**Kick-off: molecular beam epitaxy system**

Semiconductor research groups want to grow single-crystal films on 50.8 mm wafers (standard flat 15.9 mm), one at a time. We expect to build ten systems a year.

**Growth**
- Four evaporated materials and one beam of active nitrogen reach the wafer. Each beam switches within 0.4 s.
- The wafer runs at up to 700 °C and turns at 10 to 50 rpm.
- Electron diffraction must cover the middle 25 mm of the wafer during growth.
- Base pressure is 1e-9 mbar or lower after a 24-hour bake at 130 °C. With 1 sccm of nitrogen flowing, the beams must still arrive unscattered.

**Loading**
- At least three wafers go in per loading, at a height of 800 to 1,100 mm.
- The growth space is never vented for loading.
- Wafers are outgassed elsewhere in the machine before growth.

**Site**
- The installed system is at most 6.2 m long, 1.6 m deep and 2.9 m high, and weighs at most 1,800 kg dry, of which about 500 kg is electronics.
- Bare frames and cabinets travel in a goods lift 1.5 m deep with a 1.1 m door. The assembled main frame must roll into place on a level floor.
- The laboratory supplies an overhead hoist, 400 V three-phase at 32 A, air at 5 bar (G1/4), water at 3 bar and 20 °C, dry nitrogen gas in 6.35 mm tube, liquid nitrogen (1/2 flare feed, 3/4 flare exhaust) and two dry backing pumps with KF25 hoses.
- Customers add their own instruments, so vacuum ports follow ISO 3669 and cabinets IEC 60297.
- One stop button cuts power to all cabinets. Nothing restarts by itself.

**Our means**
We are a vacuum equipment builder with machining, sheet-metal, welding, cleaning and leak-test shops. Outside firms supply castings, forgings, mouldings, ceramics, refractory metals, coatings, circuit boards and catalogue vacuum components.

---

**What the film asks of the vacuum**

I start with the gas load. I estimate 6 m² of steel inside the growth chamber. Baked steel gives off about 1e-12 mbar l/s per cm², so the load is 6e-8 mbar l/s. A 500 l/s ion pump would hold that at 1.2e-10 mbar at its own mouth, and even 100 l/s at the wafer would give 6e-10. The pumps can therefore do it, provided nothing leaks or permeates. Every seal between the growth chamber and air is metal: copper gaskets on the ports and a 580 mm copper wire ring under the lid, clamped by 48 M10 bolts. Rubber is allowed at gate seats and on the loading lock.

Nitrogen is a separate case, because 1 sccm is 0.017 mbar l/s. I add a 700 l/s turbopump and estimate that 380 l/s of it reaches the wafer. That gives 4.5e-5 mbar and a free path of about 1.5 m, seven times the 220 mm from crucible to wafer. The ion pump is gated off during such growth. A titanium sublimation pump completes the set, with a sheet screen between its filaments and the wafer.

**Five beams on one wafer**

The wafer lies face down, so flakes fall away from it. The sources look up at 40° from upright. Flatter sources would free the space below, but a melt finds its own level: in a 32 mm mouth at 40° the surface runs 27 mm down one wall, which costs about 15% of the 89 mm depth. At 60° it would cost about 30%.

Each furnace stands in a cold chimney on a liquid-nitrogen shroud, which keeps the sources from heating and coating each other. The chimneys are copper, 64 mm across with a 2 mm wall. With 400 W spread along 160 mm, the tip sits 400 × 0.16 / (2 × 430 × 390e-6) = 191 K above the nitrogen, just under 0 °C. Stainless steel would rise nearly thirty times as much. The shroud itself can be 304L, since liquid wets it.

A tantalum blade lids each chimney. An air cylinder moves it 80 mm at 300 mm/s, so it takes 0.27 s. A main shutter under the wafer swings 50° at 180°/s, in 0.28 s.

The platen's opening is set by the wafer's flat, which lies 24.1 mm from the centre. The 51.4 mm pocket lets the wafer shift 0.3 mm. A 47 mm opening still supports the flat by 0.3 mm; at 48 mm the middle of the flat could slip past the lip. That lip stands 0.3 mm below the wafer's face and shades the diffraction beam. At 2.5° it hides 6.9 mm at each side and leaves 33 mm clear.

**Getting a wafer in without letting air in**

Opening a freshly pumped lock straight into the growth chamber would spoil the base pressure. I put a buffer and a degassing chamber between them, with one gate before the growth chamber and another before the lock.

The obvious layout sets everything in one line. Moving the lock into that line adds 447 mm between axes, and the transfer rod's stroke grows by the same amount, so the machine gains 894 mm. That makes about 6.46 m, which is too long. A rod entering from the front would need 1.7 m of depth for itself. I hang the lock under the buffer instead, and a lift carries a four-place cassette up 526 mm. The door's centre is then at 938 mm.

The rod travels 1,080 mm. A bellows-sealed rod would pull inward with 190 N of air load all the way, which is poor for a hand. A magnet sleeve outside a closed tube has no such pull, and slips at 90 N if the fork meets an obstacle. The price is a long, thin rod: I expect 3.4 mm of sag at full reach. The platen's cones accept 3 mm of sideways error, and the lifts take up height.

The three lifts do use bellows. Their mean diameter is 49 mm, so air loads each with 190 N. A Tr14x3 screw has a lead angle of 4.4° and locks itself, so no brake is needed. Each lift's head hangs in a ball collar that tilts 0.6° each way. Over the cassette's 1.1 m that moves it about 11 mm, enough for weld distortion.

Wafer rotation passes through a sealed can by magnets, with dry bearings inside. The graphite heater gives 30² × 0.75 = 675 W. I estimate 610 W at 800 °C, which scales to about 410 W at 700 °C.

**Walls, hubs and what ten a year allows**

Ten machines pay for no dies or moulds, so vessels are rolled, sawn, turned and welded. The 550 mm growth shell is 5 mm 304L. Treated as an endless tube, it buckles at 2E/(1−ν²) × (t/D)³ = 3.3 bar. At 3 mm that falls to 0.7 bar, and with this many ports I won't count on help from the ends.

The buffer and lock hubs are turned and bored spheres. A tube meets a sphere in a flat circle, so the arms entering them mostly need only square saw cuts. At 290 mm, neighbouring 206 and 180 mm tubes leave 8 mm of wall between them on the inside; at 270 mm their holes would run together. Knife-edge flanges are turned from 316LN, which keeps the knife edge hard. The hottest parts are molybdenum, tantalum, graphite, boron nitride or alumina.

Gates, pumps, gauges, windows, shutter drives, motors and instruments are bought. The cabinets are folded 2 mm sheet with 451 mm between rails.

**Carrying it, rolling it, baking it**

Legs under the growth chamber would crowd the space into which the sources draw out, so it is carried by its pump well on a bolted saddle. Taking 420 kg at 475 mm from the saddle's middle, the weight hangs 341 mm beyond the end of its flat foot, which gives 1.4 kN m. Over a 244 mm lever that is 2.9 kN for each of the two far M12 bolts, before the pumps' counterweight.

From saddle to lock props is 1.53 m, which grows about 3 mm in a 150 °C bake. Held rigidly, the steel would see over 400 MPa. Only the saddle is therefore fixed; the lock and the buffer's pump rest on three jack screws with sliding pads.

A one-piece frame would be 1.9 m long and miss the goods lift. I split it into two carts, mainly of 80 mm square tube, joined by two M16 bolts. Rolling puts an estimated 2.7 kN m on the joint. The bolts sit 44 mm below its upper edge, so each takes 31 kN, or 195 MPa. At the mass limit 1,300 kg rolls, an average of 325 kg on each of four castors on a level floor, so I choose 500 kg castors. Rocking on two of them would put 650 kg on each, which is too much: a failed castor could hurt whoever is pushing. Before release all four must therefore be rated at 750 kg, their brackets redrawn to fit (the bolts already allow for a 1.5 g bump on two castors, at 7.3 kN each) and the bolted joint worked out again for a frame that rocks on two, and the cabinets, now 9 mm from the nearest castor, moved out to clear the larger ones.

**Order of assembly**

The carts are joined and levelled, then the growth vessel is bolted to its beam. The lid goes on with shroud and main shutter, followed by the manipulator. Shutters, sources and instruments come next, then buffer, lock and props; the jack screws are wound up before the hoist lets go. Lifts and rod follow and are aimed in air, then trimmed under vacuum. Services, cabinets and wiring come last.

**Check against the brief**

- Size: met, at 5,565 mm long (limit 6,200) and 2,623 mm high (limit 2,900). Depth is 1,327 mm, or about 1,440 mm with floor cables (limit 1,600).
- Mass: to be weighed; I estimate 1,550 kg.
- Goods lift: met. The longer cart is about 1,200 mm over its castors and 989 mm wide over its pump shelf, and a cabinet is 576 by 900 mm; the door is 1,100 mm wide and the lift 1,500 mm deep.
- Rolling: missed. Castors and joint are sized for a level floor only; the stronger castors, their brackets, the joint and the cabinets' new place have to be worked out before anyone pushes the frame.
- Loading: met, with four wafers at 895 to 961 mm, where three at 800 to 1,100 mm are asked. The lock alone is vented, and outgassing has its own chamber.
- Beams: five, switching in 0.27 s at rated speed; to be timed.
- Rotation: met, up to 60 rpm for the 50 rpm needed.
- Wafer at 700 °C: to be tested.
- Diffraction: met, 33 mm clear against 25 mm.
- Base pressure and bake: missed for want of the strap-on heating jackets. Their cut round the ports and their share of the bake outlet's six sockets are still to be worked out; only then can the pressure be tested. The outlet gives 2.8 kW against an estimated loss of 1.85 kW at 150 °C.
- Nitrogen at 1 sccm: to be tested. At 10 sccm the free path would be shorter than the throw.
- Supply: I estimate 12 kW at most, about 17 A if the phases share evenly. The mains wiring reckons with 20 A a phase, of the 32 A supplied; to be measured.
- Vacuum ports: met, with ISO 3669 on all four chambers. The lock's pump and gauge sit on CF100 and CF40, since ISO-F100 and KF40 flanges fall outside that standard; only the backing lines are KF25, to suit the laboratory's hoses. A blanked CF40 port on the growth chamber's lid is free for a customer's instrument, which would otherwise have to replace one of ours. It is 121 mm deep down to the shroud's roof, which keeps the beams off it.
- Cabinet standard and house connections: met. The rails leave 451 mm where IEC 60297 wants at least 450 mm. The connections are G1/4 for air, 6.35 mm tube for dry nitrogen, 1/2 and 3/4 flares for liquid nitrogen and its exhaust, and KF25 for the backing pumps.
- Stop button: met by design. It trips the main breaker for all three cabinets, and a latch waits for the reset button.

The model doesn't yet have the changes due before release: it still has the 500 kg castors and their brackets, a joint sized for a level floor, and the cabinets 9 mm from the nearest castor, and it lacks the heating jackets.

Some weak spots stay open. Rod sag and weld error make the handover a matter of careful trimming, and the trimming range has to be proved with a loaded fork before release. Refilling a source means venting the growth chamber and baking again. Four furnaces each shedding 400 W would boil about 36 l/h of liquid nitrogen. I have yet to hear from the buyer whether the laboratory can live with both; if not, the sources need larger crucibles or the chimneys better heat shields.

design.py (build123d, millimetres) builds the pieces and their assembly, and ends with product, the parts list, where each made piece names the folder of its shop programs. Its other words: bodies: what moves as one, the first standing still; joins: how the copies of a body hold; joints: a tree, each at 0 in the pose drawn; after: joints that move first; stops: copies that meet at the end of a range; couples: gears, screws, belts and cables; springs: their two ends; order: each copy with the way it comes from, and how far; show: about six seconds of the product at work; yearly: how many are made in a year; spec: the ratings, loads, sizes and flows of such a product; drives: what moves each axis; tools: tool points with their payload; harnesses: wires and cables with their ends, holds and runs, cut to length. Part 1 of 9:

FILE: design.py
"""Molecular beam epitaxy system: growth chamber with pump well, degassing and buffer chambers, load lock, transfer rod, three racks."""

import math
from collections import defaultdict, namedtuple
from contextlib import contextmanager

from build123d import *

# x = y = 0 is the growth chamber's axis; azimuths count from +x.

# ---------------------------------------------------------------- knife-edge flanges (ISO 3669) and their tubes
Cf = namedtuple("Cf", "name od thick n m circle wall tip gasket_bore bolt")
CF40 = Cf("CF40", 70, 12.7, 6, 6, 58.7, 48.3, 41.9, 39, 20)
CF63 = Cf("CF63", 114, 17.5, 8, 8, 92.2, 82.5, 77.2, 63.7, 30)
CF100 = Cf("CF100", 152, 20, 16, 8, 130.3, 120.6, 115.3, 101.8, 30)
CF160 = Cf("CF160", 203, 22, 20, 8, 181, 171.4, 166.1, 152.6, 35)
CF200 = Cf("CF200", 254, 24.5, 24, 8, 231.8, 222.2, 216.9, 203.4, 35)
CF250 = Cf("CF250", 305, 26, 32, 8, 284, 273.1, 267.5, 254, 35)
# The backing lines are clamped on O-rings (ISO 2861)
Kf = namedtuple("Kf", "name od recess neck")
KF25 = Kf("KF25", 40, 26.2, 28)
RING_WEB, RING_LIP, KF_RIM, KF_DEPTH, KF_ANGLE, KF_L = 3.9, 2, 3, 2.5, 15, 16
KNIFE_TIP, KNIFE_FLOOR, KNIFE_ANGLE, KNIFE_BACK, KNIFE_ROOT, GASKET_T = 0.65, 1.2, 20, 0.4, 0.5, 2
CF_HOLE = {6: 6.7, 8: 8.4}
CF_TAP_DEPTH = {6: 10, 8: 16}
CLEAR = {2: 2.4, 3: 3.4, 4: 4.5, 5: 5.5, 6: 6.6, 8: 9, 10: 11, 12: 13.5, 16: 17.5}
PITCH = {2: 0.4, 3: 0.5, 4: 0.7, 5: 0.8, 6: 1, 8: 1.25, 10: 1.5, 12: 1.75, 16: 2}
HEXAGON = {6: (10, 4, 5.2), 8: (13, 5.3, 6.8), 10: (16, 6.4, 8.4), 12: (18, 7.5, 10.8), 16: (24, 10, 14.8)}  # across flats, head, nut
CAP_HEAD = {2: (3.8, 1.5), 3: (5.5, 2.5), 4: (7, 3), 5: (8.5, 4), 6: (10, 5), 8: (13, 6)}  # diameter, key
BUTTON_HEAD = {4: (7.6, 2.2, 2.5), 6: (10.5, 3.3, 4)}  # diameter, height, key
WELD_GAP = 0.1  # on the diameter of a tube in its socket
PRESS = 0.02

Tube = namedtuple("Tube", "od wall")
T41, T70, T108, T159, T180, T206, T256 = Tube(41, 1.5), Tube(70, 2), Tube(108, 2), Tube(159, 3.2), Tube(180, 3.2), Tube(206, 3.2), Tube(256, 3.2)
NECK41, NECK70 = Tube(T41.od, 2.5), Tube(T70.od, 3.5)
SOCKET = 8  # depth of a stub in a plate

# ---------------------------------------------------------------- frame
BOX, BOX_WALL, BOX_R = 80, 4, 8
THICK_WALL, THICK_R = 8, 12  # the rails that take bolts
FRAME_X0, FRAME_X1, FRAME_Y, FRAME_Z0 = -810, 1095, 450, 130
DECK = FRAME_Z0 + BOX
RAIL_Y, RAIL_Z = FRAME_Y - BOX / 2, FRAME_Z0 + BOX / 2
INNER_W = 2 * (FRAME_Y - BOX)
CART_GAP, JOINT_T, SPACER_H = 10, 40, 72
CART_BOLTS = [(y, -8) for y in (-340, 340)]  # low in the joint, which opens below when the machine is rolled
GROWTH_RAIL_L = -CART_GAP / 2 - FRAME_X0 - BOX
BUFFER_RAIL_L = FRAME_X1 - BOX - CART_GAP / 2
POST_TOP, CENTRE_POST_X = 1088, -335
BEAM_X0, BEAM_X1 = FRAME_X0 + BOX, CENTRE_POST_X + BOX / 2
BRACE_LEG, BRACE_W = 285, 60
SOLE_X, SOLE_L, SOLE_W, SOLE_T = -475, 340, 160, 12  # the well's seat
SOLE_HOLES = [(x, y) for x in (-110, 110) for y in (-62, 62)]
SLIM, SLIM_POST_X, SHELF_Z, SHELF_T = 50, (850, 1065), 1230, 10
JACK_M, JACK_H, JACK_TAP = 12, 35, 35  # from its seat to its pad, 5 either way
TRAY_T, TRAY_Z = 3, FRAME_Z0 + THICK_R
TRAY_TOP = TRAY_Z + TRAY_T
TRAY_BAYS = {"Well tray": (BEAM_X0, CENTRE_POST_X - BOX / 2), "Growth tray": (BEAM_X1, -CART_GAP / 2 - JOINT_T), "Buffer tray": (CART_GAP / 2 + JOINT_T, FRAME_X1 - BOX)}
FOOT_X, FOOT_BOSS_H = (-690, 45, FRAME_X1 - BOX / 2), 40
CASTOR_Y = {"left": 395, "right": 340}
CASTOR_OUT, CASTOR_TOP, BRACKET_M = 52, 112, 12
BRACKET_HOLE_Y, BRACKET_HOLE_Z = 16, 156  # low, where the joint would open: 7.3 kN a bolt in a bump of 1.5 g on two castors
BRACKET_L, BRACKET_W, BRACKET_H, BRACKET_NOSE = 96, 92, DECK - 4 - CASTOR_TOP, 16
BRACKET_WALL, BRACKET_FLOOR, BRACKET_CHEEK, BRACKET_R = 12, 20, 8, 11
PROP_Y, PROP_D, PROP_ACCESS = 110, 25, 28
FRAME_EARTH_Z, VESSEL_EARTH_AT = 500, (20, 1170)
ISLAND_X, REGULATOR_X, FLOW_AT, JUNCTION_AT = 720, 965, (-160, 230), (200, 150)
BEAM_ISLAND_X, POST_JUNCTION_Z, BAKE_OUTLET_AT = -480, 800, (-560, 100)
FLOW_PORT_Y, FLOW_PORT_Z = 62, 18.7
WATER_PIPE_D, WATER_PIPE_Y, WATER_PIPE_OUT, WATER_PIPE_PITCH, WATER_BLOCK_Y = 12, (-280, 170), 45, 44, 130
PIPE_BLOCK_H, PIPE_BLOCK_T, PIPE_BLOCK_L, PIPE_BLOCK_SLIT = 56, 24, 68, 6

# ---------------------------------------------------------------- growth chamber
SHELL = Tube(550, 5)
FLOOR_Z, FLOOR_T, FLOOR_BORE = 850, 20, 380
SUMP, SUMP_Z = Tube(420, 4), 790
LID_D, LID_Z, RIM_T, LID_T, LID_BOLTS, LID_CIRCLE = 660, 1685, 30, 35, 48, 620
LID_TOP = LID_Z + LID_T
SHELL_Z0, SHELL_Z1 = FLOOR_Z + FLOOR_T / 2, LID_Z - RIM_T / 2
WIRE_SEAL_D, WIRE_SEAL_W, WIRE_SEAL_T, WIRE_GROOVE_W = 580, 2.4, 1.4, 4  # a 2 mm wire as crushed
TRANSFER_Z, WAFER_Z = 1385, 1370
SOURCE_ANGLE, SHUTTER_TILT, SHUTTER_Z = 40, 10, 1256.5

# A port's axis leaves the chamber's axis at a height, tilted down from level; its face lies "reach" along it.
Port = namedtuple("Port", "name tube cf reach tilt sleeve flange")
SOURCE_PORT = Port("Source", T70, CF63, 540, 90 - SOURCE_ANGLE, "Source sleeve", "Flange CF63")
SHUTTER_PORT = Port("Shutter", T70, CF63, 345, SHUTTER_TILT, "Shutter sleeve", "Flange CF63")
GAUGE_PORT = Port("Gauge", NECK41, CF40, 330, 0, "Gauge sleeve", None)
GAUGE_STUB_H = GAUGE_PORT.reach - SHELL.od / 2
GUN_PORT = GAUGE_PORT._replace(tilt=2.5, sleeve=None)  # the electrons graze the wafer's centre at this angle
VIEW_PORT = Port("View", T108, CF100, 335, 0, "View sleeve", "Flange CF100")
TRANSFER_PORT = Port("Transfer", T180, CF200, 400, 0, "View sleeve", "Tunnel flange")
FRONT_PORT = Port("Front", T256, CF250, 355, 0, None, "Flange CF250")
CELL_AZ, LARGE_CELL_AZ, SHORT_CELL_AZ, PLASMA_AZ = -15, 30, (120, 210), 255
SOURCE_AZ = (CELL_AZ, LARGE_CELL_AZ, *SHORT_CELL_AZ, PLASMA_AZ)
FRONT_AT, SCREEN_AT, WINDOW_AT, ION_GAUGE_AT = (-60, 1000), (-95, WAFER_Z), (-48, 1435), (-127, 1440)  # azimuth, height
GUN_AT, FLUX_AT, BALANCE_AT, ANALYSER_AT = (85, WAFER_Z), (55, 1305), (115, WAFER_Z - 15), (118, 1540)
GAUGE_PLACES = (FLUX_AT, BALANCE_AT, ANALYSER_AT)
STUB_H, MANIPULATOR_STUB_H, LOW_STUB_H, STANDPIPE_H, SUBLIMATOR_STUB_H = 45, 70, 25, 138, 320  # plate to face
LEAK_VALVE_DOWN = 94
MAIN_SHUTTER_R, MAIN_SHUTTER_AZ, MAIN_SHUTTER_Z, MAIN_SHUTTER_SWING = 170, -20, 1342, 50
BAYONET_AZ, BAYONET_H, BAYONET_BORE, BAYONET_ROOF, RISER = (30, 210), 182, 27, 12, Tube(19, 1.5)
RISER_TOP, DIP_Z, FITTING_IN = LID_TOP + STANDPIPE_H + BAYONET_H + 15, 1275, 12
VENT_OUT, VENT_Z, VENT_BACK, COUPLING_H = 120, 32, 50, 34

WELL, WELL_Z, WELL_END_X, WELL_END_D, WELL_END_T = Tube(356, 4), 1420, -672, 520, 22
ION_PORT_X, ION_PORT_REACH, SUBLIMATOR_X, SUBLIMATOR_REACH, TURBO_REACH = -490, 250, -400, 235, 250
SUBLIMATOR_COVER_D, SUBLIMATOR_COVER_T = 254, 24
SCREEN_W, SCREEN_T, SCREEN_R, SCREEN_SIDE, SCREEN_END = 120, 2, 2, (-65, 55), 45  # round the filaments
SADDLE_L, SADDLE_R, SADDLE_AXIS = 340, 2 * SOLE_T, WELL_Z - POST_TOP - SOLE_T
BURST_STUB = Tube(38, 2)

# Cryoshroud, liner and water loop
SHROUD_OD, SHROUD_ID, SHROUD_T, SHROUD_Z0, SHROUD_Z1, SHROUD_END_T = 500, 440, 2, 1005, 1620, 4
SHROUD_MID_R, SLEEVE_PROUD = (SHROUD_OD + SHROUD_ID) / 4, 1
CHIMNEY, CHIMNEY_GAP = Tube(64, 2), 8  # under the shut blade; the cold shroud rises 2.3 and the blade hangs 1.6, which leaves 4
SLEEVES = {"Source sleeve": (CHIMNEY, SOURCE_PORT.tilt), "Shutter sleeve": (T70, SHUTTER_TILT), "Gauge sleeve": (Tube(41, 1.5), 0), "View sleeve": (Tube(108, 2), 0), "Well sleeve": (T180, 0)}
LOOP, LOOP_R, LOOP_Z, LOOP_BEND, LOOP_STRAIGHT, LOOP_AZ, LOOP_GAP, LOOP_END_Z = Tube(WATER_PIPE_D, 1), 170, 900, 24, 24, 126, 70, 750
LINER_D, LINER_T = 420, 2
LINER_Z = LOOP_Z + LOOP.od / 2
STAY_D, STAY_R, STAY_SOCKET, STAY_TIP, STAY_TOP, STAY_SLOT, STAY_LUG = 16, 206, 6, 12, SHROUD_Z0 + 20, (19, 16.6), 36

# ---------------------------------------------------------------- sources and shutters; z runs outward from the flange's face
CELL_THROW = 220  # wafer to the crucible's lip
CELL_LIP = CELL_THROW - SOURCE_PORT.reach
CELL_BASE, CELL_BASE_T, CELL_D, CELL_FOIL = -205, 6, 50, 0.5
CELL_POST_D, CELL_POST_R, CELL_POST_IN = 5, 19.5, 9
CRUCIBLE_D, CRUCIBLE_L, CRUCIBLE_T, CELL_RING_T = 34, 90, 1, 3  # 70 cm3
CELL_MOUTH = CELL_LIP + CRUCIBLE_T
CELL_HEATER_Z = (CELL_MOUTH + CELL_RING_T, CELL_BASE - CELL_BASE_T - CELL_RING_T)
CELL_DISC_D, CELL_BORE, CELL_SOCKET, CELL_PASSAGE, CELL_ROD_TIP, THERMOCOUPLE_D = CELL_D - 2 * CELL_FOIL - 0.05, 26, 4, 5.5, 2.5, 1.5
CELL_NECK, SHORT_NECK_END, CELL_NECK_END, JACKET_END, JACKET_D = Tube(38, 2), 70, 195, 400, 64
JACKET_Z, JACKET_COLLAR_D, JACKET_COLLAR, JACKET_BORE, JACKET_LIP = (60, 335), 74, 25, 50, 6
JACKET_PORTS = (Pos(0, 0, JACKET_Z[1] - JACKET_COLLAR / 2) * Rot(0, 0, 90), Pos(0, 0, JACKET_Z[0] + JACKET_COLLAR / 2) * Rot(0, 0, 180))  # in at the low end, out at the top
FLOW_SWITCH_OFF, FLOW_SWITCH_END, JACKET_CLAMP_Z, JACKET_CLAMP_T, JACKET_EYE = 72, 500, (165, 284), 12, LOOP.od + 0.1
ELBOW_L = JACKET_CLAMP_Z[0] + JACKET_CLAMP_T + FITTING_IN - JACKET_PORTS[1].position.Z
SHUTTER_STROKE, SHUTTER_SHAFT_D, SHUTTER_FLAT = 80, 8, 1
SHUTTER_BLADE_L, SHUTTER_BLADE_W, SHUTTER_BLADE_T, SHUTTER_NECK = 104, 62, 0.5, 24
SHUTTER_BLADE_Z = (WAFER_Z - SHUTTER_Z) * math.sin(math.radians(SOURCE_ANGLE)) / math.cos(math.radians(SOURCE_ANGLE + SHUTTER_TILT)) - SHUTTER_PORT.reach
SHUTTER_TIP, SHUTTER_SCREWS = 58, (63, 71)  # from the blade's centre
PROBE_STROKE, PROBE_SLIDE_L, GUN_L = 170, 250, 360
GAS, GAS_BEND, GAS_IN, GAS_INLET = Tube(6.35, 0.9), 25, 12, (135, 0, 212)
COIL_AT, COIL_R, COIL_PITCH, COIL_TURNS = (-150, -50, 485), 42, 46, 6

# ---------------------------------------------------------------- gate valves; the stem runs along y
Gate = namedtuple("Gate", "cf bore wide face bonnet top cylinder")
GATE200, GATE160, GATE100 = Gate(CF200, 200, CF200.od, 80, 440, 630, 84), Gate(CF160, 150, CF160.od, 70, 410, 610, 70), Gate(CF100, 100, CF100.od, 70, 250, 420, 62)
GATE_LAP, GATE_ROOM, GATE_CASE = 10, 30, 44

# ---------------------------------------------------------------- degassing chamber, buffer, lock
DEGAS_X, DEGAS_Z0, DEGAS_Z1, DEGAS_VIEW_REACH = 650, 1262, 1745, 150
BAND_Z, BAND_W, BAND_T, BAND_AZ, BAND_EYE = 1520, 9, 0.6, 55, 7
COOLER, COOLER_R, COOLER_Z, COOLER_PITCH, COOLER_TURNS, COOLER_BEND, COOLER_LEG_X, COOLER_END_Y = Tube(8, 1), 64, 1412, 10, 13, 25, 38, 116
BUFFER_GAUGE_Z = 1660
TUNNEL_X = TRANSFER_PORT.reach + GATE200.face
BUFFER_X, LOCK_Z, HUB_D, HUB_WALL = 970, 938, 290, 4
Arm = namedtuple("Arm", "way tube cf reach flange")
BUFFER_ARMS = {
    "Buffer neck": Arm((0, 0, 1), T206, CF200, 270, "Flange CF200"),
    "Buffer throat": Arm((0, 0, -1), T206, CF200, 175, "Gate flange CF200"),
    "Buffer window tube": Arm((0, -1, 0), T180, CF200, 165, "Window flange"),
    "Buffer pump tube": Arm((0, 1, 0), T159, CF160, 195, "Gate flange CF160"),
    "Buffer rod tube": Arm((1, 0, 0), T159, CF160, 245, "Flange CF160"),
    "Tunnel": Arm((-1, 0, 0), T180, None, BUFFER_X - DEGAS_X, None),
}
LOCK_ARMS = {
    "Lock neck": Arm((0, 0, 1), T206, CF200, TRANSFER_Z - BUFFER_ARMS["Buffer throat"].reach - GATE200.face - LOCK_Z, "Gate flange CF200"),
    "Lock pump tube": Arm((0, 1, 0), T108, CF100, 204, None),
    "Lock door tube": Arm((0, -1, 0), T180, None, 165, None),
    "Lock sump": Arm((0, 0, -1), T206, None, 168, None),
}
BUFFER_GATE_DROOP = 180 / CF160.n
LOCK_FLOOR_T, LOCK_FLOOR_SOCKET, LOCK_GAUGE_DOWN, LOCK_GAUGE_REACH, VENT_STUB = 12, 4, 128, 294, Tube(19.05, 1.65)
ROUGHING_HOSE = Tube(25.4, 1.65)  # its tube ends
LOCK_FLOOR_Z = LOCK_Z - LOCK_ARMS["Lock sump"].reach - LOCK_FLOOR_T
PROP_X = FRAME_X1 - BOX / 2
DOOR_D, DOOR_T, DOOR_BEVEL, DOOR_FRAME_T, DOOR_RING = 300, 25, 3, 20, (200, 5)
DOOR_REACH = LOCK_ARMS["Lock door tube"].reach + DOOR_FRAME_T / 2
HINGE_X, HINGE_PIN, HINGE_LUG, HINGE_R, HINGE_L, DOOR_SWING = 165, 8, 60, 12, 100, 90
PANE_D, PANE_T, PANE_VIEW, PANE_RING, BEZEL_D, BEZEL_T, BEZEL_BEVEL, BEZEL_CIRCLE = 108, 10, 85, (92, 3), 200, 4, 2, 130
LATCH_BITE, LATCH_FREE, LATCH_TURNS = 7, 6, 18  # its tip in the door; turns that free the door, and the screw
BUFFER_PUMP_W, BUFFER_PUMP_Z, BUFFER_PUMP_JACK = 2 * (TRANSFER_Z - SHELF_Z - SHELF_T - JACK_H), (75, 330), (0, 200)
BUFFER_PUMP_Y = BUFFER_ARMS["Buffer pump tube"].reach + GATE160.face

# ---------------------------------------------------------------- lifts; z from the foot's face, x toward screw and motor
Lift = namedtuple("Lift", "name bellows packs down up az wheel")
CASSETTE_LIFT = Lift("Cassette", 666, 9, 480, 50, -135, "Hand wheel")
DEGAS_LIFT = Lift("Degas", 222, 3, 100, 5, -135, "Hand wheel")
STAGE_LIFT = Lift("Stage", 118, 1, 15, 35, 135, "Stage knob")
BELLOWS_OD, BELLOWS_ID, CLAMP_D = 59, 39, 70
FOOT_NECK = Tube(56, (56 - BELLOWS_ID) / 2)
BASE_Z, PLATE_T, FOOT_H, HEAD_H, CARRIAGE_H, CARRIAGE_UP = 62, 20, 84, 60, 50, -5
HEAD_D, HEAD_M, HEAD_PITCH, HEAD_THREAD_L, HEAD_ROOM = 68, 70, 1.5, 20, 25
COLLAR_D, COLLAR_T, COLLAR_GAP, BALL_R, SEAT_D, SEAT_BEVEL = 90, 12, 1, 52, 71, 2  # the ball seat that carries and aims the head
TILT_M, TILT_CIRCLE, TILT_HOLE, TILT_TAP = 4, 82, 5, 14
FOOT_COLLAR = (18, BASE_Z - 5)
GUIDE_X, GUIDE_Y, GUIDE_D, BUSH_D, NUT_D, NUT_PITCH, SCREW_D, LEAD, JOURNAL = 58, 28, 20, 26, 22, 1.5, 14, 3, 10
PLATE_HALF, PLATE_NOSE, PLATE_R, PINCH_X, PINCH_SLIT, SWITCH_H = 46, -54, 14, -44, 2, 15
LIFT_MOTOR_X, LIFT_MOTOR_W, LIFT_MOTOR_HOLES, LIFT_MOTOR_PILOT, GEARBOX_L, LIFT_MOTOR_L = 118, 56.4, 47.14, 38.1, 58, 76
BELT_PITCH, BELT_W, TOOTH_GAP, SMALL_TEETH, RING_TEETH, PULLEY_Z, BELT_Z = 3, 9, 1.9, 24, 72, 42, 13.5  # HTD 3M
B6000, B6805, B6808 = (10, 26, 8), (25, 37, 7), (40, 52, 7)

# Rotary drive; z from the top of the bellows head
CAN_D, CAN_H, RING_Z, RING_H, SPIN_MOTOR_Y, SPIN_SHELF_Z, SPIN_SHELF_T, CABLE_ARM_Z = 40, 120, 22, 44, 74.5, 38, 5, 76
STEM, POST, POST_PITCH, POST_IN_CAN = Tube(25, 3), Tube(16, 1.5), 1, 14
LEAD_D, HEATER_LEAD_D, LEAD_X = 3, 4, 3

# Platens and what takes them; z from the wafer's face
WAFER_D, WAFER_T, WAFER_FLAT, POCKET_D, LIP_D = 50.8, 0.28, 15.9, 51.4, 47
PLATEN_RIM_D, PLATEN_D, PLATEN_SPIGOT_D, PLATEN_Z = 84, 76, 60, (-0.3, 1.5, 4.5, 6.5)
CRADLE_D, CRADLE_BORE, CRADLE_SEAT_D, CRADLE_ROOM_D, CRADLE_Z0, SLOT_PITCH, SLOTS = 100, 77, 84.6, 92, 2.5, 22, 4
CRADLE_ROOM_H, CRADLE_ROOF_T, STEM_PITCH, LOCK_NUT_T = 53, 12, 1.5, 16
STEM_THREAD_L = CRADLE_ROOF_T + LOCK_NUT_T + 3
CASSETTE_W, CASSETTE_R, CASSETTE_Z0, CASSETTE_ROOM_H, CASSETTE_ROOF_T = 104, 6, -2.5, SLOT_PITCH * SLOTS + CRADLE_Z0, 14
KEY_D, KEY_W, KEY_NECK, KEY_HEAD, KEY_NOSE, KEY_COLLAR, KEY_TURN = 32, 16, 15, 5, 4, 10, 90
KEY_WAY, KEY_SLOT, KEY_SEAT, KEY_GUIDE, KEY_LEAD_IN = 42, KEY_W + 1, KEY_W + 0.4, KEY_D + 0.4, 2
KEY_SINK, KEY_LAND, KEY_DROP = 2, 4, 4  # the seat's depth, the roof over it, and the lift's travel after the cassette has landed
NEST_W, NEST_R, NEST_T, NEST_DEPTH, NEST_PLAY, NEST_LEAD_IN, NEST_POST_D, NEST_POST_X = 120, 10, 10, 5, 1, 2.5, 25, -30
HEATER_D, HEATER_Z, HEATER_T, HEATER_SLOT, CUP_D, CUP_Z = 66, 18, 1, 1.5, 76, (17, 50)
FOIL_T, FOIL_R, FOIL_RIM_Z, FOILS = 0.3, 2, 17.5, {"Inner": (69, 23, 19.5), "Outer": (71.5, 28, POST.od)}  # inside, height of the roof, and the step that it hangs on
HANDOVER = 8  # a cradle stands this far above the transfer axis while the empty fork passes
CASSETTE_WAFER_Z, DEGAS_WAFER_Z = TRANSFER_Z + HANDOVER - SLOT_PITCH, TRANSFER_Z + 70
CASSETTE_DOWN = CASSETTE_LIFT.down - KEY_DROP
CASSETTE_LEFT = CASSETTE_DOWN + CASSETTE_LIFT.up  # under the raised key, when it stands in the lock
NEST_Z = CASSETTE_WAFER_Z + CASSETTE_Z0 - CASSETTE_DOWN + NEST_DEPTH - NEST_T

# ---------------------------------------------------------------- transfer rod; z from its flange's face
ROD_X = BUFFER_X + BUFFER_ARMS["Buffer rod tube"].reach
ROD_STROKE = 1080
ROD_TUBE, ROD_TUBE_Z, INNER_ROD = Tube(38, 1.5), (112, 1630), Tube(25, 2)
ROD_FLAT, ROD_PLAY = 1 - INNER_ROD.od / 2, 0.05
ALIGNER_Z, ALIGNER_T, ALIGNER_D, STUD_R, STUD_L = 100, 20, 104, 42, 200
SLEEVE_Z, SLEEVE_L, SLEEVE_D, SLEEVE_END, STOP_RING_W = 1400, 120, 56, 8, 12
SLEEVE_M, SLEEVE_PITCH, SLEEVE_TAP, SLEEVE_RUN_OUT = 52, 1.5, 12.5, 2.5
SLEEVE_BUSH_THREAD, SLEEVE_BUSH_NOSE, SLEEVE_BUSH_L = (11, 18), 49.8, 19.9
FORK_Z, FORK_D, FORK_T, FORK_SCREWS = ROD_STROKE - ROD_X, 68, 3, (66, 78)
INNER_ROD_Z, ROD_MAGNET_Z = (FORK_Z + 95, SLEEVE_Z - 5), (SLEEVE_Z + 20, SLEEVE_Z + 100)

# ---------------------------------------------------------------- racks
RACK_X1, RACK_PITCH, RACK_W, RACK_D, RACK_Y, RACK_Z0, RACK_Z1 = -920, 580, 576, 900, -345, 60, 1830
RACK_T, RACK_R, PAN_H, RACK_OPENING, RACK_LIP, RACK_RECESS = 2, 2, 40, 488, 45, 45
RACK_SIDE_H = RACK_Z1 - RACK_Z0 - 2 * PAN_H
U, RACK_UNITS, PANEL_W, PANEL_T, PANEL_HOLE_X, PANEL_HOLE_Z, CASE_W = 44.45, 38, 482.6, 3, 232.5, 6.35, 436
RACK_FOOT_X, RACK_FOOT_Y, FOOT_BAR_T = (-265, 265), (45, RACK_D - 45), 10
RACK_FEET = [(x, y) for x in RACK_FOOT_X for y in RACK_FOOT_Y]
VENT, VENT_R, PAN_VENTS = (8, 120), 3, [(24 * k, RACK_D - 200) for k in range(-6, 7)]
RAIL_GAP, RAIL_ANGLE, TOE_ANGLE = 451, (30, 3), (60, 5)  # a 19 inch bay (IEC 60297) is 450 clear at least
RAIL_X = RAIL_GAP / 2 + RAIL_ANGLE[0]
BACK_SCREW_X, BACK_SCREW_Z, BACK_T = 262, 600, 1.5
ENTRY_W, ENTRY_H, RACK_EARTH_Y = 360, 80, RACK_D - 120
TIE_SLOT, TIE_SLOT_R, TIE_PITCH, TIE_Y = (3, 8), 1, 10, RACK_D - 15
CLEAT_FOOT, CLEATS = 5, {"Upper cleat": (34, 725, 850), "Lower cleat": (40, 645, 330)}  # bore, y and z on the wall of rack 1
TIE_SLOTS = [(TIE_PITCH * (k + 0.5), TIE_Y) for k in range(-14, 14)]

# Power strips, and the switchgear in rack 2
STRIP_W, STRIP_L, STRIP_Y, STRIP_CLIP, STRIP_CLIP_Z = 44, 1480, RACK_D - 25, 16, (-650, 650)
OUTLETS = [2 * U * (k - 7.5) for k in range(16)]
GEAR_Y, GEAR_Z, GEAR_H, GEAR_T = 560, 930, 340, 3
GLAND_AT, GLAND_M, MAINS_D, EARTH_AT, EARTH_COLLAR, EARTH_LUG_T = (-60, -140), 32, 14.8, (170, 120), 6, 1
DIN_W, DIN_H, DIN_L, DIN_SCREWS, MODULE_H = 35, 7.5, 540, [(-260, 0), (260, 0)], 90
MODULES = {"Board carrier": (-165, 166), "Control supply": (-58, 40), "Contactor": (-10, 45), "Breaker bank": (105, 175), "Terminal strip": (222, 52)}  # place on the rail, width
BOARD_L, BOARD_W, BOARD_T, BOARD_Z = 160, 72, 1.6, 22


# ================================================================ the list of pieces
PIECES = {}
STEEL, SHEET, ALU, ALU_SHEET = "mild steel S235", "steel DC01", "aluminium 6061-T6", "aluminium 5052-H32"
SS304, SS316, KNIFE_STEEL = "stainless steel 304L", "stainless steel 316L", "stainless steel 316LN"
BRIGHT, FRAME_PAINT, RACK_PAINT, DOOR_BLUE = "stainless", "#2b3342 paint", "#39414f paint", "#aab9d6 anodised"
BELLOWS_FINISH = "#4a4a4e stainless"
WHITE, PALE, GREY, SLATE, BEIGE = "#f0f0f4 paint", "#cfd1df paint", "#8f94a6 paint", "#454a5c paint", "#c6c6c0 paint"


def made(name, material, finish=BRIGHT, **more):
    """Lists the function below as a piece that the shop makes."""
    PIECES[name] = {"folder": name.lower().replace(" ", "_"), "material": material, "finish": finish, **more}
    return lambda function: function


def bought(name, sold_as, grams=None, material="stainless steel 304", finish=BRIGHT, **more):
    """Lists the function below as a bought piece; a standard part needs only its name."""
    PIECES[name] = {"bought": sold_as, **({"grams": grams, "material": material} if grams else {}), "finish": finish, **more}
    return lambda function: function


def thread(d, start, end, male=False, pitch=None):
    return {"male": male, "d": d, "pitch": pitch or PITCH[d], "from": list(start), "to": list(end)}


def tapped(d, points, z0, z1):
    return [thread(d, (*p, z0), (*p, z1)) for p in points]


# ================================================================ features
CUT = Mode.SUBTRACT
ALONG_X, ALONG_Y = Plane.YZ, Plane.ZX  # their points are (y, z) and (z, x)
FLIP = Rot(180, 0, 0)
UP, DOWN, LEFT, RIGHT, FORE, AFT = (0, 0, 1), (0, 0, -1), (-1, 0, 0), (1, 0, 0), (0, -1, 0), (0, 1, 0)


def polar(r, degrees):
    return r * math.cos(math.radians(degrees)), r * math.sin(math.radians(degrees))


def circle_of(d, n, start=None):
    return [polar(d / 2, (180 / n if start is None else start) + 360 * k / n) for k in range(n)]


def square_of(side, x=0, y=0):
    return [(x + i * side / 2, y + j * side / 2) for i in (-1, 1) for j in (-1, 1)]


def bore(tube):
    return tube.od - 2 * tube.wall


def aim(origin, way):
    """A frame whose z points along way; its x points down, or along +x if way is upright."""
    return Plane(origin, x_dir=(1, 0, 0) if way[2] else DOWN, z_dir=way).location


def turn(*profile, on=Plane.XY, mode=Mode.ADD):
    """Revolves a closed profile of (diameter, z) about the normal of a plane; a third number rounds its corner."""
    with BuildSketch(Plane(on.origin, on.x_dir, -on.y_dir), mode=Mode.PRIVATE) as half:
        Polygon(*[(d / 2, z) for d, z, *_ in profile], align=None)
        for d, z, *radius in profile:
            if radius:
                fillet(half.vertices().sort_by_distance((d / 2, z, 0))[0], *radius)
    revolve(half.sketch, Axis(on.origin, on.z_dir), mode=mode)


def rounds(d, z0, z1, at=((0, 0),), inside=0, on=Plane.XY, mode=Mode.ADD):
    """Cylinders or tubes from z0 to z1 at points of a plane."""
    with BuildSketch(on.offset(z0), mode=Mode.PRIVATE) as section:
        with Locations(*at):
            Circle(d / 2)
            if inside:
                Circle(inside / 2, mode=CUT)
    extrude(section.sketch, z1 - z0, dir=on.z_dir, mode=mode)


def holes(d, z0, z1, at=((0, 0),), on=Plane.XY):
    rounds(d, z0, z1, at, on=on, mode=CUT)


def slabs(w, h, z0, z1, at=((0, 0),), r=0, on=Plane.XY, mode=Mode.ADD):
    """Rectangular prisms, with corner radius r, from z0 to z1 at points of a plane."""
    with BuildSketch(on.offset(z0), mode=Mode.PRIVATE) as section:
        with Locations(*at):
            RectangleRounded(w, h, r) if r else Rectangle(w, h)
    extrude(section.sketch, z1 - z0, dir=on.z_dir, mode=mode)


def block(x0, x1, y0, y1, z0, z1, r=0, mode=Mode.ADD):
    slabs(x1 - x0, y1 - y0, z0, z1, [((x0 + x1) / 2, (y0 + y1) / 2)], r, mode=mode)


def prism(corners, z0, z1, on=Plane.XY, mode=Mode.ADD):
    with BuildSketch(on.offset(z0), mode=Mode.PRIVATE) as section:
        Polygon(*corners, align=None)
    extrude(section.sketch, z1 - z0, dir=on.z_dir, mode=mode)


def hexagon(flats, z0, z1, mode=Mode.ADD):
    prism(circle_of(flats / math.cos(math.pi / 6), 6, 0), z0, z1, mode=mode)


def box_tube(z0, z1, on=Plane.XY, w=BOX, h=BOX, wall=BOX_WALL, r=BOX_R):
    slabs(w, h, z0, z1, r=r, on=on)
    slabs(w - 2 * wall, h - 2 * wall, z0, z1, r=r - wall, on=on, mode=CUT)


def pipe(tube, z0, z1):
    rounds(tube.od, z0, z1, inside=bore(tube))


def air_ports(mouth, way):
    """A pair of push-in fittings for 4 mm hose."""
    on, pair = Plane(aim(mouth, way)), [(0, -5), (0, 5)]
    rounds(11, -20, 0, pair, on=on)
    holes(4, -10, 0, pair, on)


def boss(d, mouth, way):
    """The socket or cord grip of a bought unit."""
    rounds(d, -12, 0, on=Plane(aim(mouth, way)))


def knife_root(cf, d):
    """Depth of the knife edge's outer flank at diameter d."""
    return KNIFE_TIP + (d - cf.tip) / 2 * math.tan(math.radians(KNIFE_ANGLE))


def knife_edge(cf, on=Plane.XY):
    """Cuts the gasket recess with its knife edge into the metal above a plane."""
    root = cf.wall - 2 * KNIFE_ROOT
    turn((0, 0), (cf.wall, 0), (cf.wall, knife_root(cf, root)), (root, knife_root(cf, root)), (cf.tip, KNIFE_TIP), (cf.tip - KNIFE_BACK, KNIFE_FLOOR), (0, KNIFE_FLOOR), on=on, mode=CUT)


def kf_back(kf, d):
    """Thickness of a KF flange at diameter d."""
    return KF_RIM + (kf.od - d) / 2 * math.tan(math.radians(KF_ANGLE))


def kf_flange(kf, length, on=Plane.XY):
    """A KF flange with its neck, above the plane of its face."""
    turn((0, KF_DEPTH), (kf.recess, KF_DEPTH), (kf.recess, 0), (kf.od, 0), (kf.od, KF_RIM), (kf.neck, kf_back(kf, kf.neck)), (kf.neck, length), (0, length), on=on)


def cf_disc(cf, is_tapped=False, start=None):
    """A bolted flange whose face lies on z = 0 and looks to -z."""
    turn((0, 0), (cf.od - 1, 0), (cf.od, 0.5), (cf.od, cf.thick - 1), (cf.od - 2, cf.thick), (0, cf.thick))
    knife_edge(cf)
    holes(cf.m if is_tapped else CF_HOLE[cf.m], 0, cf.thick, circle_of(cf.circle, cf.n, start))


def cf_seat(cf, z, up=True):
    """A flange's face with blind tapped holes, at height z."""
    on = Plane((0, 0, z), (1, 0, 0), DOWN if up else UP)
    knife_edge(cf, on)
    holes(cf.m, 0, CF_TAP_DEPTH[cf.m], circle_of(cf.circle, cf.n), on)


def ray(az, z, tilt=0, upward=False):
    """The frame on the growth chamber's axis from which a port runs along z."""
    return Pos(0, 0, z) * Rot(0, 0, az) * Rot(180 * upward, 0, 0) * Rot(0, 90 + tilt, 0)


def port_face(port, az, z):
    return ray(az, z, port.tilt) * Pos(0, 0, port.reach)


def upright(tilt):
    """The growth chamber's level plane, as seen from such a frame."""
    return Plane(ray(0, 0, tilt).inverse())


def tube_end(reach, cf):
    """A tube ends half way through its flange."""
    return reach - (cf.thick / 2 if cf else 0)


GROWTH_PORTS = [
    *[(SOURCE_PORT, ray(az, WAFER_Z, SOURCE_PORT.tilt)) for az in SOURCE_AZ],
    *[(SHUTTER_PORT, ray(az, SHUTTER_Z, SHUTTER_TILT)) for az in SOURCE_AZ],
    *[(GAUGE_PORT, ray(*at)) for at in GAUGE_PLACES],
    (GUN_PORT, ray(*GUN_AT, GUN_PORT.tilt)),
    (SHUTTER_PORT, ray(*ION_GAUGE_AT, SHUTTER_TILT, upward=True)),
    (VIEW_PORT, ray(*SCREEN_AT)),
    (VIEW_PORT, ray(*WINDOW_AT)),
    (TRANSFER_PORT, ray(0, TRANSFER_Z)),
    (FRONT_PORT, ray(*FRONT_AT)),
]
WELL_RAY = ray(180, WELL_Z)
WELL_PORTS = {
    "Ion pump tube": (ION_PORT_X, Arm(UP, T159, CF160, ION_PORT_REACH, "Gate flange CF160")),
    "Sublimator tube": (SUBLIMATOR_X, Arm((0, -1, 0), T206, None, SUBLIMATOR_REACH + SOCKET, None)),
    "Turbo tube": (ION_PORT_X, Arm((0, 1, 0), T159, CF160, TURBO_REACH, "Gate flange CF160")),
}


# ================================================================ standard parts
def hex_bolt(m, length):
    with BuildPart() as bolt:
        hexagon(HEXAGON[m][0], 0, HEXAGON[m][1])
        rounds(m, -length, 0)
    return bolt.part


def hex_nut(m):
    with BuildPart() as nut:
        hexagon(HEXAGON[m][0], 0, HEXAGON[m][2])
        holes(m, 0, HEXAGON[m][2])
    return nut.part


def cap_screw(m, length):
    head, key = CAP_HEAD[m]
    with BuildPart() as screw:
        turn((0, -length), (m, -length), (m, 0), (head, 0), (head, m), (0, m))
        hexagon(key, m / 2, m, CUT)
    return screw.part


def button_screw(m, length):
    head, high, key = BUTTON_HEAD[m]
    with BuildPart() as screw:
        turn((0, -length), (m, -length), (m, 0), (head, 0), (head, 0.2 * high), (0.8 * head, 0.7 * high), (0.5 * head, high), (0, high))
        hexagon(key, 0.3 * high, high, CUT)
    return screw.part


def set_screw(m, length):
    with BuildPart() as screw:
        rounds(m, -length, 0)
        hexagon(m / 2, -2, 0, CUT)
    return screw.part


def ring(outside, inside, z0, z1):
    with BuildPart() as piece:
        rounds(outside, z0, z1, inside=inside)
    return piece.part


def screwed_ring(outside, shaft, z0, z1, screw_z):
    with BuildPart() as piece:
        rounds(outside, z0, z1, inside=shaft + 0.03)
        holes(4, 0, outside, [(0, screw_z)], ALONG_X)
    return piece.part


def straight(tube, z0, z1):
    return ring(tube.od, bore(tube), z0, z1)


def bearing_ring(size, outer):
    d, outside, width = size
    split = d + 0.32 * (outside - d)
    return ring(outside, split + 0.1, 0, width) if outer else ring(split, d, 0, width)


def gasket(cf):
    """A copper gasket as the two knife edges have bitten it."""
    od, half = cf.wall - 0.15, GASKET_T / 2
    flank = cf.tip + 2 * (half - KNIFE_TIP) / math.tan(math.radians(KNIFE_ANGLE))
    side = [(cf.gasket_bore, half), (cf.tip - KNIFE_BACK, half), (cf.tip, KNIFE_TIP), (flank, half), (od, half)]
    with BuildPart() as piece:
        turn(*side, *[(d, -z) for d, z in reversed(side)])
    return piece.part


@bought("Bolt M6x20", "ISO4017 M6x20")
def make_bolt_m6x20():
    return hex_bolt(6, 20)


@bought("Bolt M6x65", "ISO4017 M6x65")
def make_bolt_m6x65():
    return hex_bolt(6, 65)


@bought("Bolt M8x30", "ISO4017 M8x30")
def make_bolt_m8x30():
    return hex_bolt(8, 30)


@bought("Bolt M8x35", "ISO4017 M8x35")
def make_bolt_m8x35():
    return hex_bolt(8, 35)


@bought("Bolt M10x45", "ISO4017 M10x45")
def make_bolt_m10x45():
    return hex_bolt(10, 45)


@bought("Bolt M10x25", "ISO4017 M10x25")
def make_bolt_m10x25():
    return hex_bolt(10, 25)


@bought("Bolt M12x25", "ISO4017 M12x25")
def make_bolt_m12x25():
    return hex_bolt(12, 25)


@bought("Bolt M16x70", "ISO4017 M16x70")
def make_bolt_m16x70():
    return hex_bolt(16, 70)


@bought("Nut M8", "ISO4032 M8")
def make_nut_m8():
    return hex_nut(8)


@bought("Screw M3x5", "ISO4762 M3x5")
def make_screw_m3x5():
    return cap_screw(3, 5)


@bought("Screw M3x8", "ISO4762 M3x8")
def make_screw_m3x8():
    return cap_screw(3, 8)


@bought("Screw M4x10", "ISO4762 M4x10")
def make_screw_m4x10():
    return cap_screw(4, 10)


@bought("Screw M4x25", "ISO4762 M4x25")
def make_screw_m4x25():
    return cap_screw(4, 25)


@bought("Screw M5x16", "ISO4762 M5x16")
def make_screw_m5x16():
    return cap_screw(5, 16)


@bought("Screw M5x30", "ISO4762 M5x30")
def make_screw_m5x30():
    return cap_screw(5, 30)


@bought("Screw M6x12", "ISO4762 M6x12")
def make_screw_m6x12():
    return cap_screw(6, 12)


@bought("Screw M6x25", "ISO4762 M6x25")
def make_screw_m6x25():
    return cap_screw(6, 25)


@bought("Screw M8x20", "ISO4762 M8x20")
def make_screw_m8x20():
    return cap_screw(8, 20)


@bought("Button screw M4x8", "ISO7380 M4x8")
def make_button_screw_m4x8():
    return button_screw(4, 8)


@bought("Button screw M6x12", "ISO7380 M6x12")
def make_button_screw_m6x12():
    return button_screw(6, 12)


@bought("Set screw", "ISO4026 M4x5")
def make_set_screw():
    return set_screw(4, 5)


@bought("Short set screw", "ISO4026 M4x4")
def make_short_set_screw():
    return set_screw(4, 4)


@bought("Heater screw", "molybdenum cap screw M2x6", 0.4, "molybdenum", "steel", threads=[thread(2, (0, 0, 0), (0, 0, -6), True)])
def make_heater_screw():
    return cap_screw(2, 6)


@bought("Vented screw", "vented stainless cap screw M4x16", 2, threads=[thread(4, (0, 0, 0), (0, 0, -16), True)])
def make_vented_screw():
    plain = cap_screw(4, 16)
    with BuildPart() as screw:
        add(plain)
        holes(1, -16, 4)
    return screw.part


@bought("Bearing 6000 inner", "BEARING 6000")
def make_bearing_6000_inner():
    return bearing_ring(B6000, False)


@bought("Bearing 6000 outer", "BEARING 6000")
def make_bearing_6000_outer():
    return bearing_ring(B6000, True)


@bought("Bearing 6805 inner", "dry hybrid ball bearing 6805 for vacuum, 25 x 37 x 7", 8)
def make_bearing_6805_inner():
    return bearing_ring(B6805, False)


@bought("Bearing 6805 outer", "dry hybrid ball bearing 6805 for vacuum, 25 x 37 x 7", 13)
def make_bearing_6805_outer():
    return bearing_ring(B6805, True)


@bought("Bearing 6808 inner", "thin ball bearing 6808, 40 x 52 x 7", 12)
def make_bearing_6808_inner():
    return bearing_ring(B6808, False)


@bought("Bearing 6808 outer", "thin ball bearing 6808, 40 x 52 x 7", 21)
def make_bearing_6808_outer():
    return bearing_ring(B6808, True)


@bought("Gasket CF40", "CF copper gasket CF40", 11, "copper", "copper")
def make_gasket_cf40():
    return gasket(CF40)


@bought("Gasket CF63", "CF copper gasket CF63", 38, "copper", "copper")
def make_gasket_cf63():
    return gasket(CF63)


@bought("Gasket CF100", "CF copper gasket CF100", 58, "copper", "copper")
def make_gasket_cf100():
    return gasket(CF100)


@bought("Gasket CF160", "CF copper gasket CF160", 85, "copper", "copper")
def make_gasket_cf160():
    return gasket(CF160)


@bought("Gasket CF200", "CF copper gasket CF200", 111, "copper", "copper")
def make_gasket_cf200():
    return gasket(CF200)


@bought("Gasket CF250", "CF copper gasket CF250", 140, "copper", "copper")
def make_gasket_cf250():
    return gasket(CF250)


def centring_ring(lips, inside, outside):
    """A steel ring with its O-ring."""
    half, high = RING_WEB / 2, RING_WEB / 2 + RING_LIP
    with BuildPart() as piece:
        turn((inside, -high), (lips, -high), (lips, -half), (outside, -half, 1.8), (outside, half, 1.8), (lips, half), (lips, high), (inside, high))
    return piece.part


def kf_clamp(kf):
    """Two hinged halves, which a wing nut draws onto the flanges' cones; drawn in one"""
    inside, root, outside = kf.neck + 3, kf.od + 4.5, kf.od + 13
    flank = [(d, RING_WEB / 2 + kf_back(kf, d)) for d in (inside, root)]
    screw = [(0, outside / 2 + 5)]
    with BuildPart() as clamp:
        rounds(outside, -8, 8)
        rounds(12, -8, 8, [(-outside / 2 - 1, 0)])
        block(0, outside / 2 + 10, -8, 8, -6, 6, r=2)
        rounds(9, 8, 16, screw, on=ALONG_Y)
        slabs(26, 3, 14, 26, screw, 1, ALONG_Y)
        holes(inside, -8, 8)
        turn(*flank, *[(d, -z) for d, z in reversed(flank)], mode=CUT)
    return clamp.part


@bought("Centring ring KF25", "KF centring ring KF25 with FKM O-ring", 9)
def make_centring_ring_kf25():
    return centring_ring(KF25.recess - 0.2, 24, 39)


@bought("Clamp KF25", "KF clamp KF25, hinged, with wing nut", 65, "aluminium", "aluminium")
def make_clamp_kf25():
    return kf_clamp(KF25)


# ================================================================ flanges, covers, stubs
def weld_flange(cf, tube, is_tapped=True):
    """A CF flange bored for its tube, which is welded from inside. Those that face a gate valve have plain holes."""
    with BuildPart() as flange:
        cf_disc(cf, is_tapped)
        holes(bore(tube), 0, cf.thick)
        holes(tube.od + WELD_GAP, cf.thick / 2, cf.thick)
    return flange.part


def lift_flange(cf):
    with BuildPart() as flange:
        cf_disc(cf)
        stub_socket(FOOT_NECK, cf.thick, 0)
    return flange.part


def stub_socket(tube, face, back, at=((0, 0),)):
    """The bore through a plate and the socket in its face that take a stub."""
    holes(bore(tube), back, face, at)
    holes(tube.od + WELD_GAP, face - math.copysign(SOCKET, face - back), face, at)


def stub(tube, cf, height):
    return straight(tube, -SOCKET, tube_end(height, cf))


@made("Flange CF40", KNIFE_STEEL)
def make_flange_cf40():
    return weld_flange(CF40, T41)


@made("Flange CF63", KNIFE_STEEL)
def make_flange_cf63():
    return weld_flange(CF63, T70)


@made("Flange CF100", KNIFE_STEEL)
def make_flange_cf100():
    return weld_flange(CF100, T108)


@made("Flange CF160", KNIFE_STEEL)
def make_flange_cf160():
    return weld_flange(CF160, T159)


@made("Flange CF200", KNIFE_STEEL)
def make_flange_cf200():
    return weld_flange(CF200, T206)


@made("Flange CF250", KNIFE_STEEL)
def make_flange_cf250():
    return weld_flange(CF250, T256)


@made("Window flange", KNIFE_STEEL)
def make_window_flange():
    return weld_flange(CF200, T180)


@made("Tunnel flange", KNIFE_STEEL)
def make_tunnel_flange():
    return weld_flange(CF200, T180, False)


@bought("Blank flange CF40", "CF blank flange CF40", 350)
def make_blank_flange_cf40():
    """Closes the port that is kept for a customer's instrument."""
    with BuildPart() as flange:
        cf_disc(CF40)
    return flange.part


@made("Gate flange CF160", KNIFE_STEEL)
def make_gate_flange_cf160():
    return weld_flange(CF160, T159, False)


@made("Gate flange CF200", KNIFE_STEEL)
def make_gate_flange_cf200():
    return weld_flange(CF200, T206, False)


@made("Lift lid", KNIFE_STEEL)
def make_lift_lid():
    return lift_flange(CF200)


@made("Manipulator flange", KNIFE_STEEL)
def make_manipulator_flange():
    return lift_flange(CF160)


@made("Manipulator stub", SS304)
def make_manipulator_stub():
    return stub(T159, CF160, MANIPULATOR_STUB_H)


def half_nipple(cf, tube, height):
    """A neck this short is turned in one with its flange, which keeps the weld's heat from the knife edge."""
    with BuildPart() as nipple:
        cf_disc(cf, True)
        rounds(tube.od, cf.thick, height + SOCKET)
        holes(bore(tube), 0, height + SOCKET)
    return nipple.part


@made("Gas nipple", KNIFE_STEEL)
def make_gas_nipple():
    return half_nipple(CF40, NECK41, STUB_H)


@made("Gauge nipple", KNIFE_STEEL)
def make_gauge_nipple():
    return half_nipple(CF40, NECK41, GAUGE_STUB_H)


@made("Sight nipple", KNIFE_STEEL)
def make_sight_nipple():
    return half_nipple(CF63, NECK70, STUB_H)


@made("Low nipple", KNIFE_STEEL)
def make_low_nipple():
    return half_nipple(CF40, NECK41, LOW_STUB_H)

@made("Standpipe", SS304)
def make_standpipe():
    return straight(T41, -SOCKET, STANDPIPE_H + SOCKET)


@made("Sublimator stub", SS304)
def make_sublimator_stub():
    return stub(T41, CF40, SUBLIMATOR_STUB_H)


# ================================================================ frame
def end_rail(side):
    with BuildPart() as rail:
        box_tube(-FRAME_Y, FRAME_Y, ALONG_Y, wall=THICK_WALL, r=THICK_R)
        bracket_holes = [(s * CASTOR_Y[side] + t * BRACKET_HOLE_Y, BRACKET_HOLE_Z - RAIL_Z) for s in (-1, 1) for t in (-1, 1)]
        holes(BRACKET_M, 0, BOX / 2, bracket_holes, ALONG_X)
        if side == "right":
            holes(6, 0, BOX / 2, [(-WATER_BLOCK_Y, 0), (WATER_BLOCK_Y, 0)], ALONG_X)
            holes(CLEAR[10], 0, BOX / 2, [(0, -PROP_Y), (0, PROP_Y)])
            holes(PROP_ACCESS, -BOX / 2, 0, [(0, -PROP_Y), (0, PROP_Y)])  # for a socket
    return rail.part


def member(length, side=BOX, tapped_at=()):
    with BuildPart() as tube:
        box_tube(0, length, w=side, h=side)
        for z in tapped_at:
            holes(6, 0, side / 2, [(z, 0)], ALONG_Y)
    return tube.part


@made("Left end rail", STEEL, FRAME_PAINT)
def make_left_end_rail():
    return end_rail("left")


@made("Right end rail", STEEL, FRAME_PAINT)
def make_right_end_rail():
    return end_rail("right")


@made("Growth rail", STEEL, FRAME_PAINT)
def make_growth_rail():
    return member(GROWTH_RAIL_L)


@made("Buffer rail", STEEL, FRAME_PAINT)
def make_buffer_rail():
    return member(BUFFER_RAIL_L)


ISLAND_FEET, REGULATOR_FEET, UNIT_FEET = [(-78, 0), (78, 0)], [(-38, 0), (38, 0)], [(-52, 0), (52, 0)]


@made("Service rail", STEEL, FRAME_PAINT)
def make_service_rail():
    with BuildPart() as rail:
        box_tube(CART_GAP / 2, CART_GAP / 2 + BUFFER_RAIL_L, ALONG_X)
        holes(6, 0, BOX / 2, [(ISLAND_X + x, y) for x, y in ISLAND_FEET] + [(REGULATOR_X + x, y) for x, y in REGULATOR_FEET])
    return rail.part


@made("Cross rail", STEEL, FRAME_PAINT)
def make_cross_rail():
    return member(INNER_W)


def joint_bar(hole):
    """Solid, so that two M16 clamp the carts against 2.7 kN m."""
    with BuildPart() as bar:
        slabs(BOX, JOINT_T, -INNER_W / 2, INNER_W / 2, on=ALONG_Y)
        holes(hole, -JOINT_T / 2, JOINT_T / 2, CART_BOLTS, ALONG_X)
    return bar.part


@made("Tapped joint bar", STEEL, FRAME_PAINT)
def make_tapped_joint_bar():
    return joint_bar(16)


@made("Joint bar", STEEL, FRAME_PAINT)
def make_joint_bar():
    return joint_bar(CLEAR[16])


@made("Cart spacer", ALU, "aluminium")
def make_cart_spacer():
    with BuildPart() as spacer:
        slabs(2 * FRAME_Y, SPACER_H, -CART_GAP / 2, CART_GAP / 2, r=4)
        holes(CLEAR[16], -CART_GAP / 2, CART_GAP / 2, CART_BOLTS)
    return spacer.part


@made("Corner post", STEEL, FRAME_PAINT)
def make_corner_post():
    return member(POST_TOP - DECK)


@made("Centre post", STEEL, FRAME_PAINT)
def make_centre_post():
    return member(POST_TOP - BOX - DECK, tapped_at=[POST_JUNCTION_Z - DECK + x for x, _ in UNIT_FEET])


@made("Well beam", STEEL, FRAME_PAINT)
def make_well_beam():
    return member(BEAM_X1 - BEAM_X0, tapped_at=[BEAM_ISLAND_X - BEAM_X0 + x for x, _ in ISLAND_FEET])


@made("Slim post", STEEL, FRAME_PAINT)
def make_slim_post():
    return member(SHELF_Z - DECK, SLIM)


BRACE_HALF = BRACE_LEG / math.sqrt(2) - BOX / 2  # half the length of its axis


@made("Brace", STEEL, FRAME_PAINT)
def make_brace():
    with BuildPart() as brace:
        box_tube(-BRACE_LEG, BRACE_LEG, h=BRACE_W)
        for s in (-1, 1):
            split(bisect_by=Plane((0, 0, s * BRACE_HALF), z_dir=(1, 0, -s)), keep=Keep.TOP)
    return brace.part


def sole(hole):
    with BuildPart() as plate:
        slabs(SOLE_L, SOLE_W, 0, SOLE_T, r=6)
        holes(hole, 0, SOLE_T, SOLE_HOLES)
    return plate.part


@made("Beam pad", STEEL, FRAME_PAINT)
def make_beam_pad():
    return sole(12)


@made("Pump shelf", STEEL, FRAME_PAINT)
def make_pump_shelf():
    with BuildPart() as shelf:
        block(SLIM_POST_X[0] - 32 - BUFFER_X, SLIM_POST_X[1] + 32 - BUFFER_X, 95, 270, 0, SHELF_T, r=6)
        holes(JACK_M, 0, SHELF_T, [BUFFER_PUMP_JACK])
    return shelf.part


def tray(name):
    x0, x1 = TRAY_BAYS[name]
    with BuildPart() as sheet:
        block(x0, x1, -INNER_W / 2, INNER_W / 2, 0, TRAY_T, r=3)
        for at in (FLOW_AT, JUNCTION_AT, BAKE_OUTLET_AT):
            if x0 < at[0] < x1:
                holes(6, 0, TRAY_T, [(at[0] + x, at[1] + y) for x, y in UNIT_FEET])
    return sheet.part


@made("Well tray", STEEL, FRAME_PAINT)
def make_well_tray():
    return tray("Well tray")
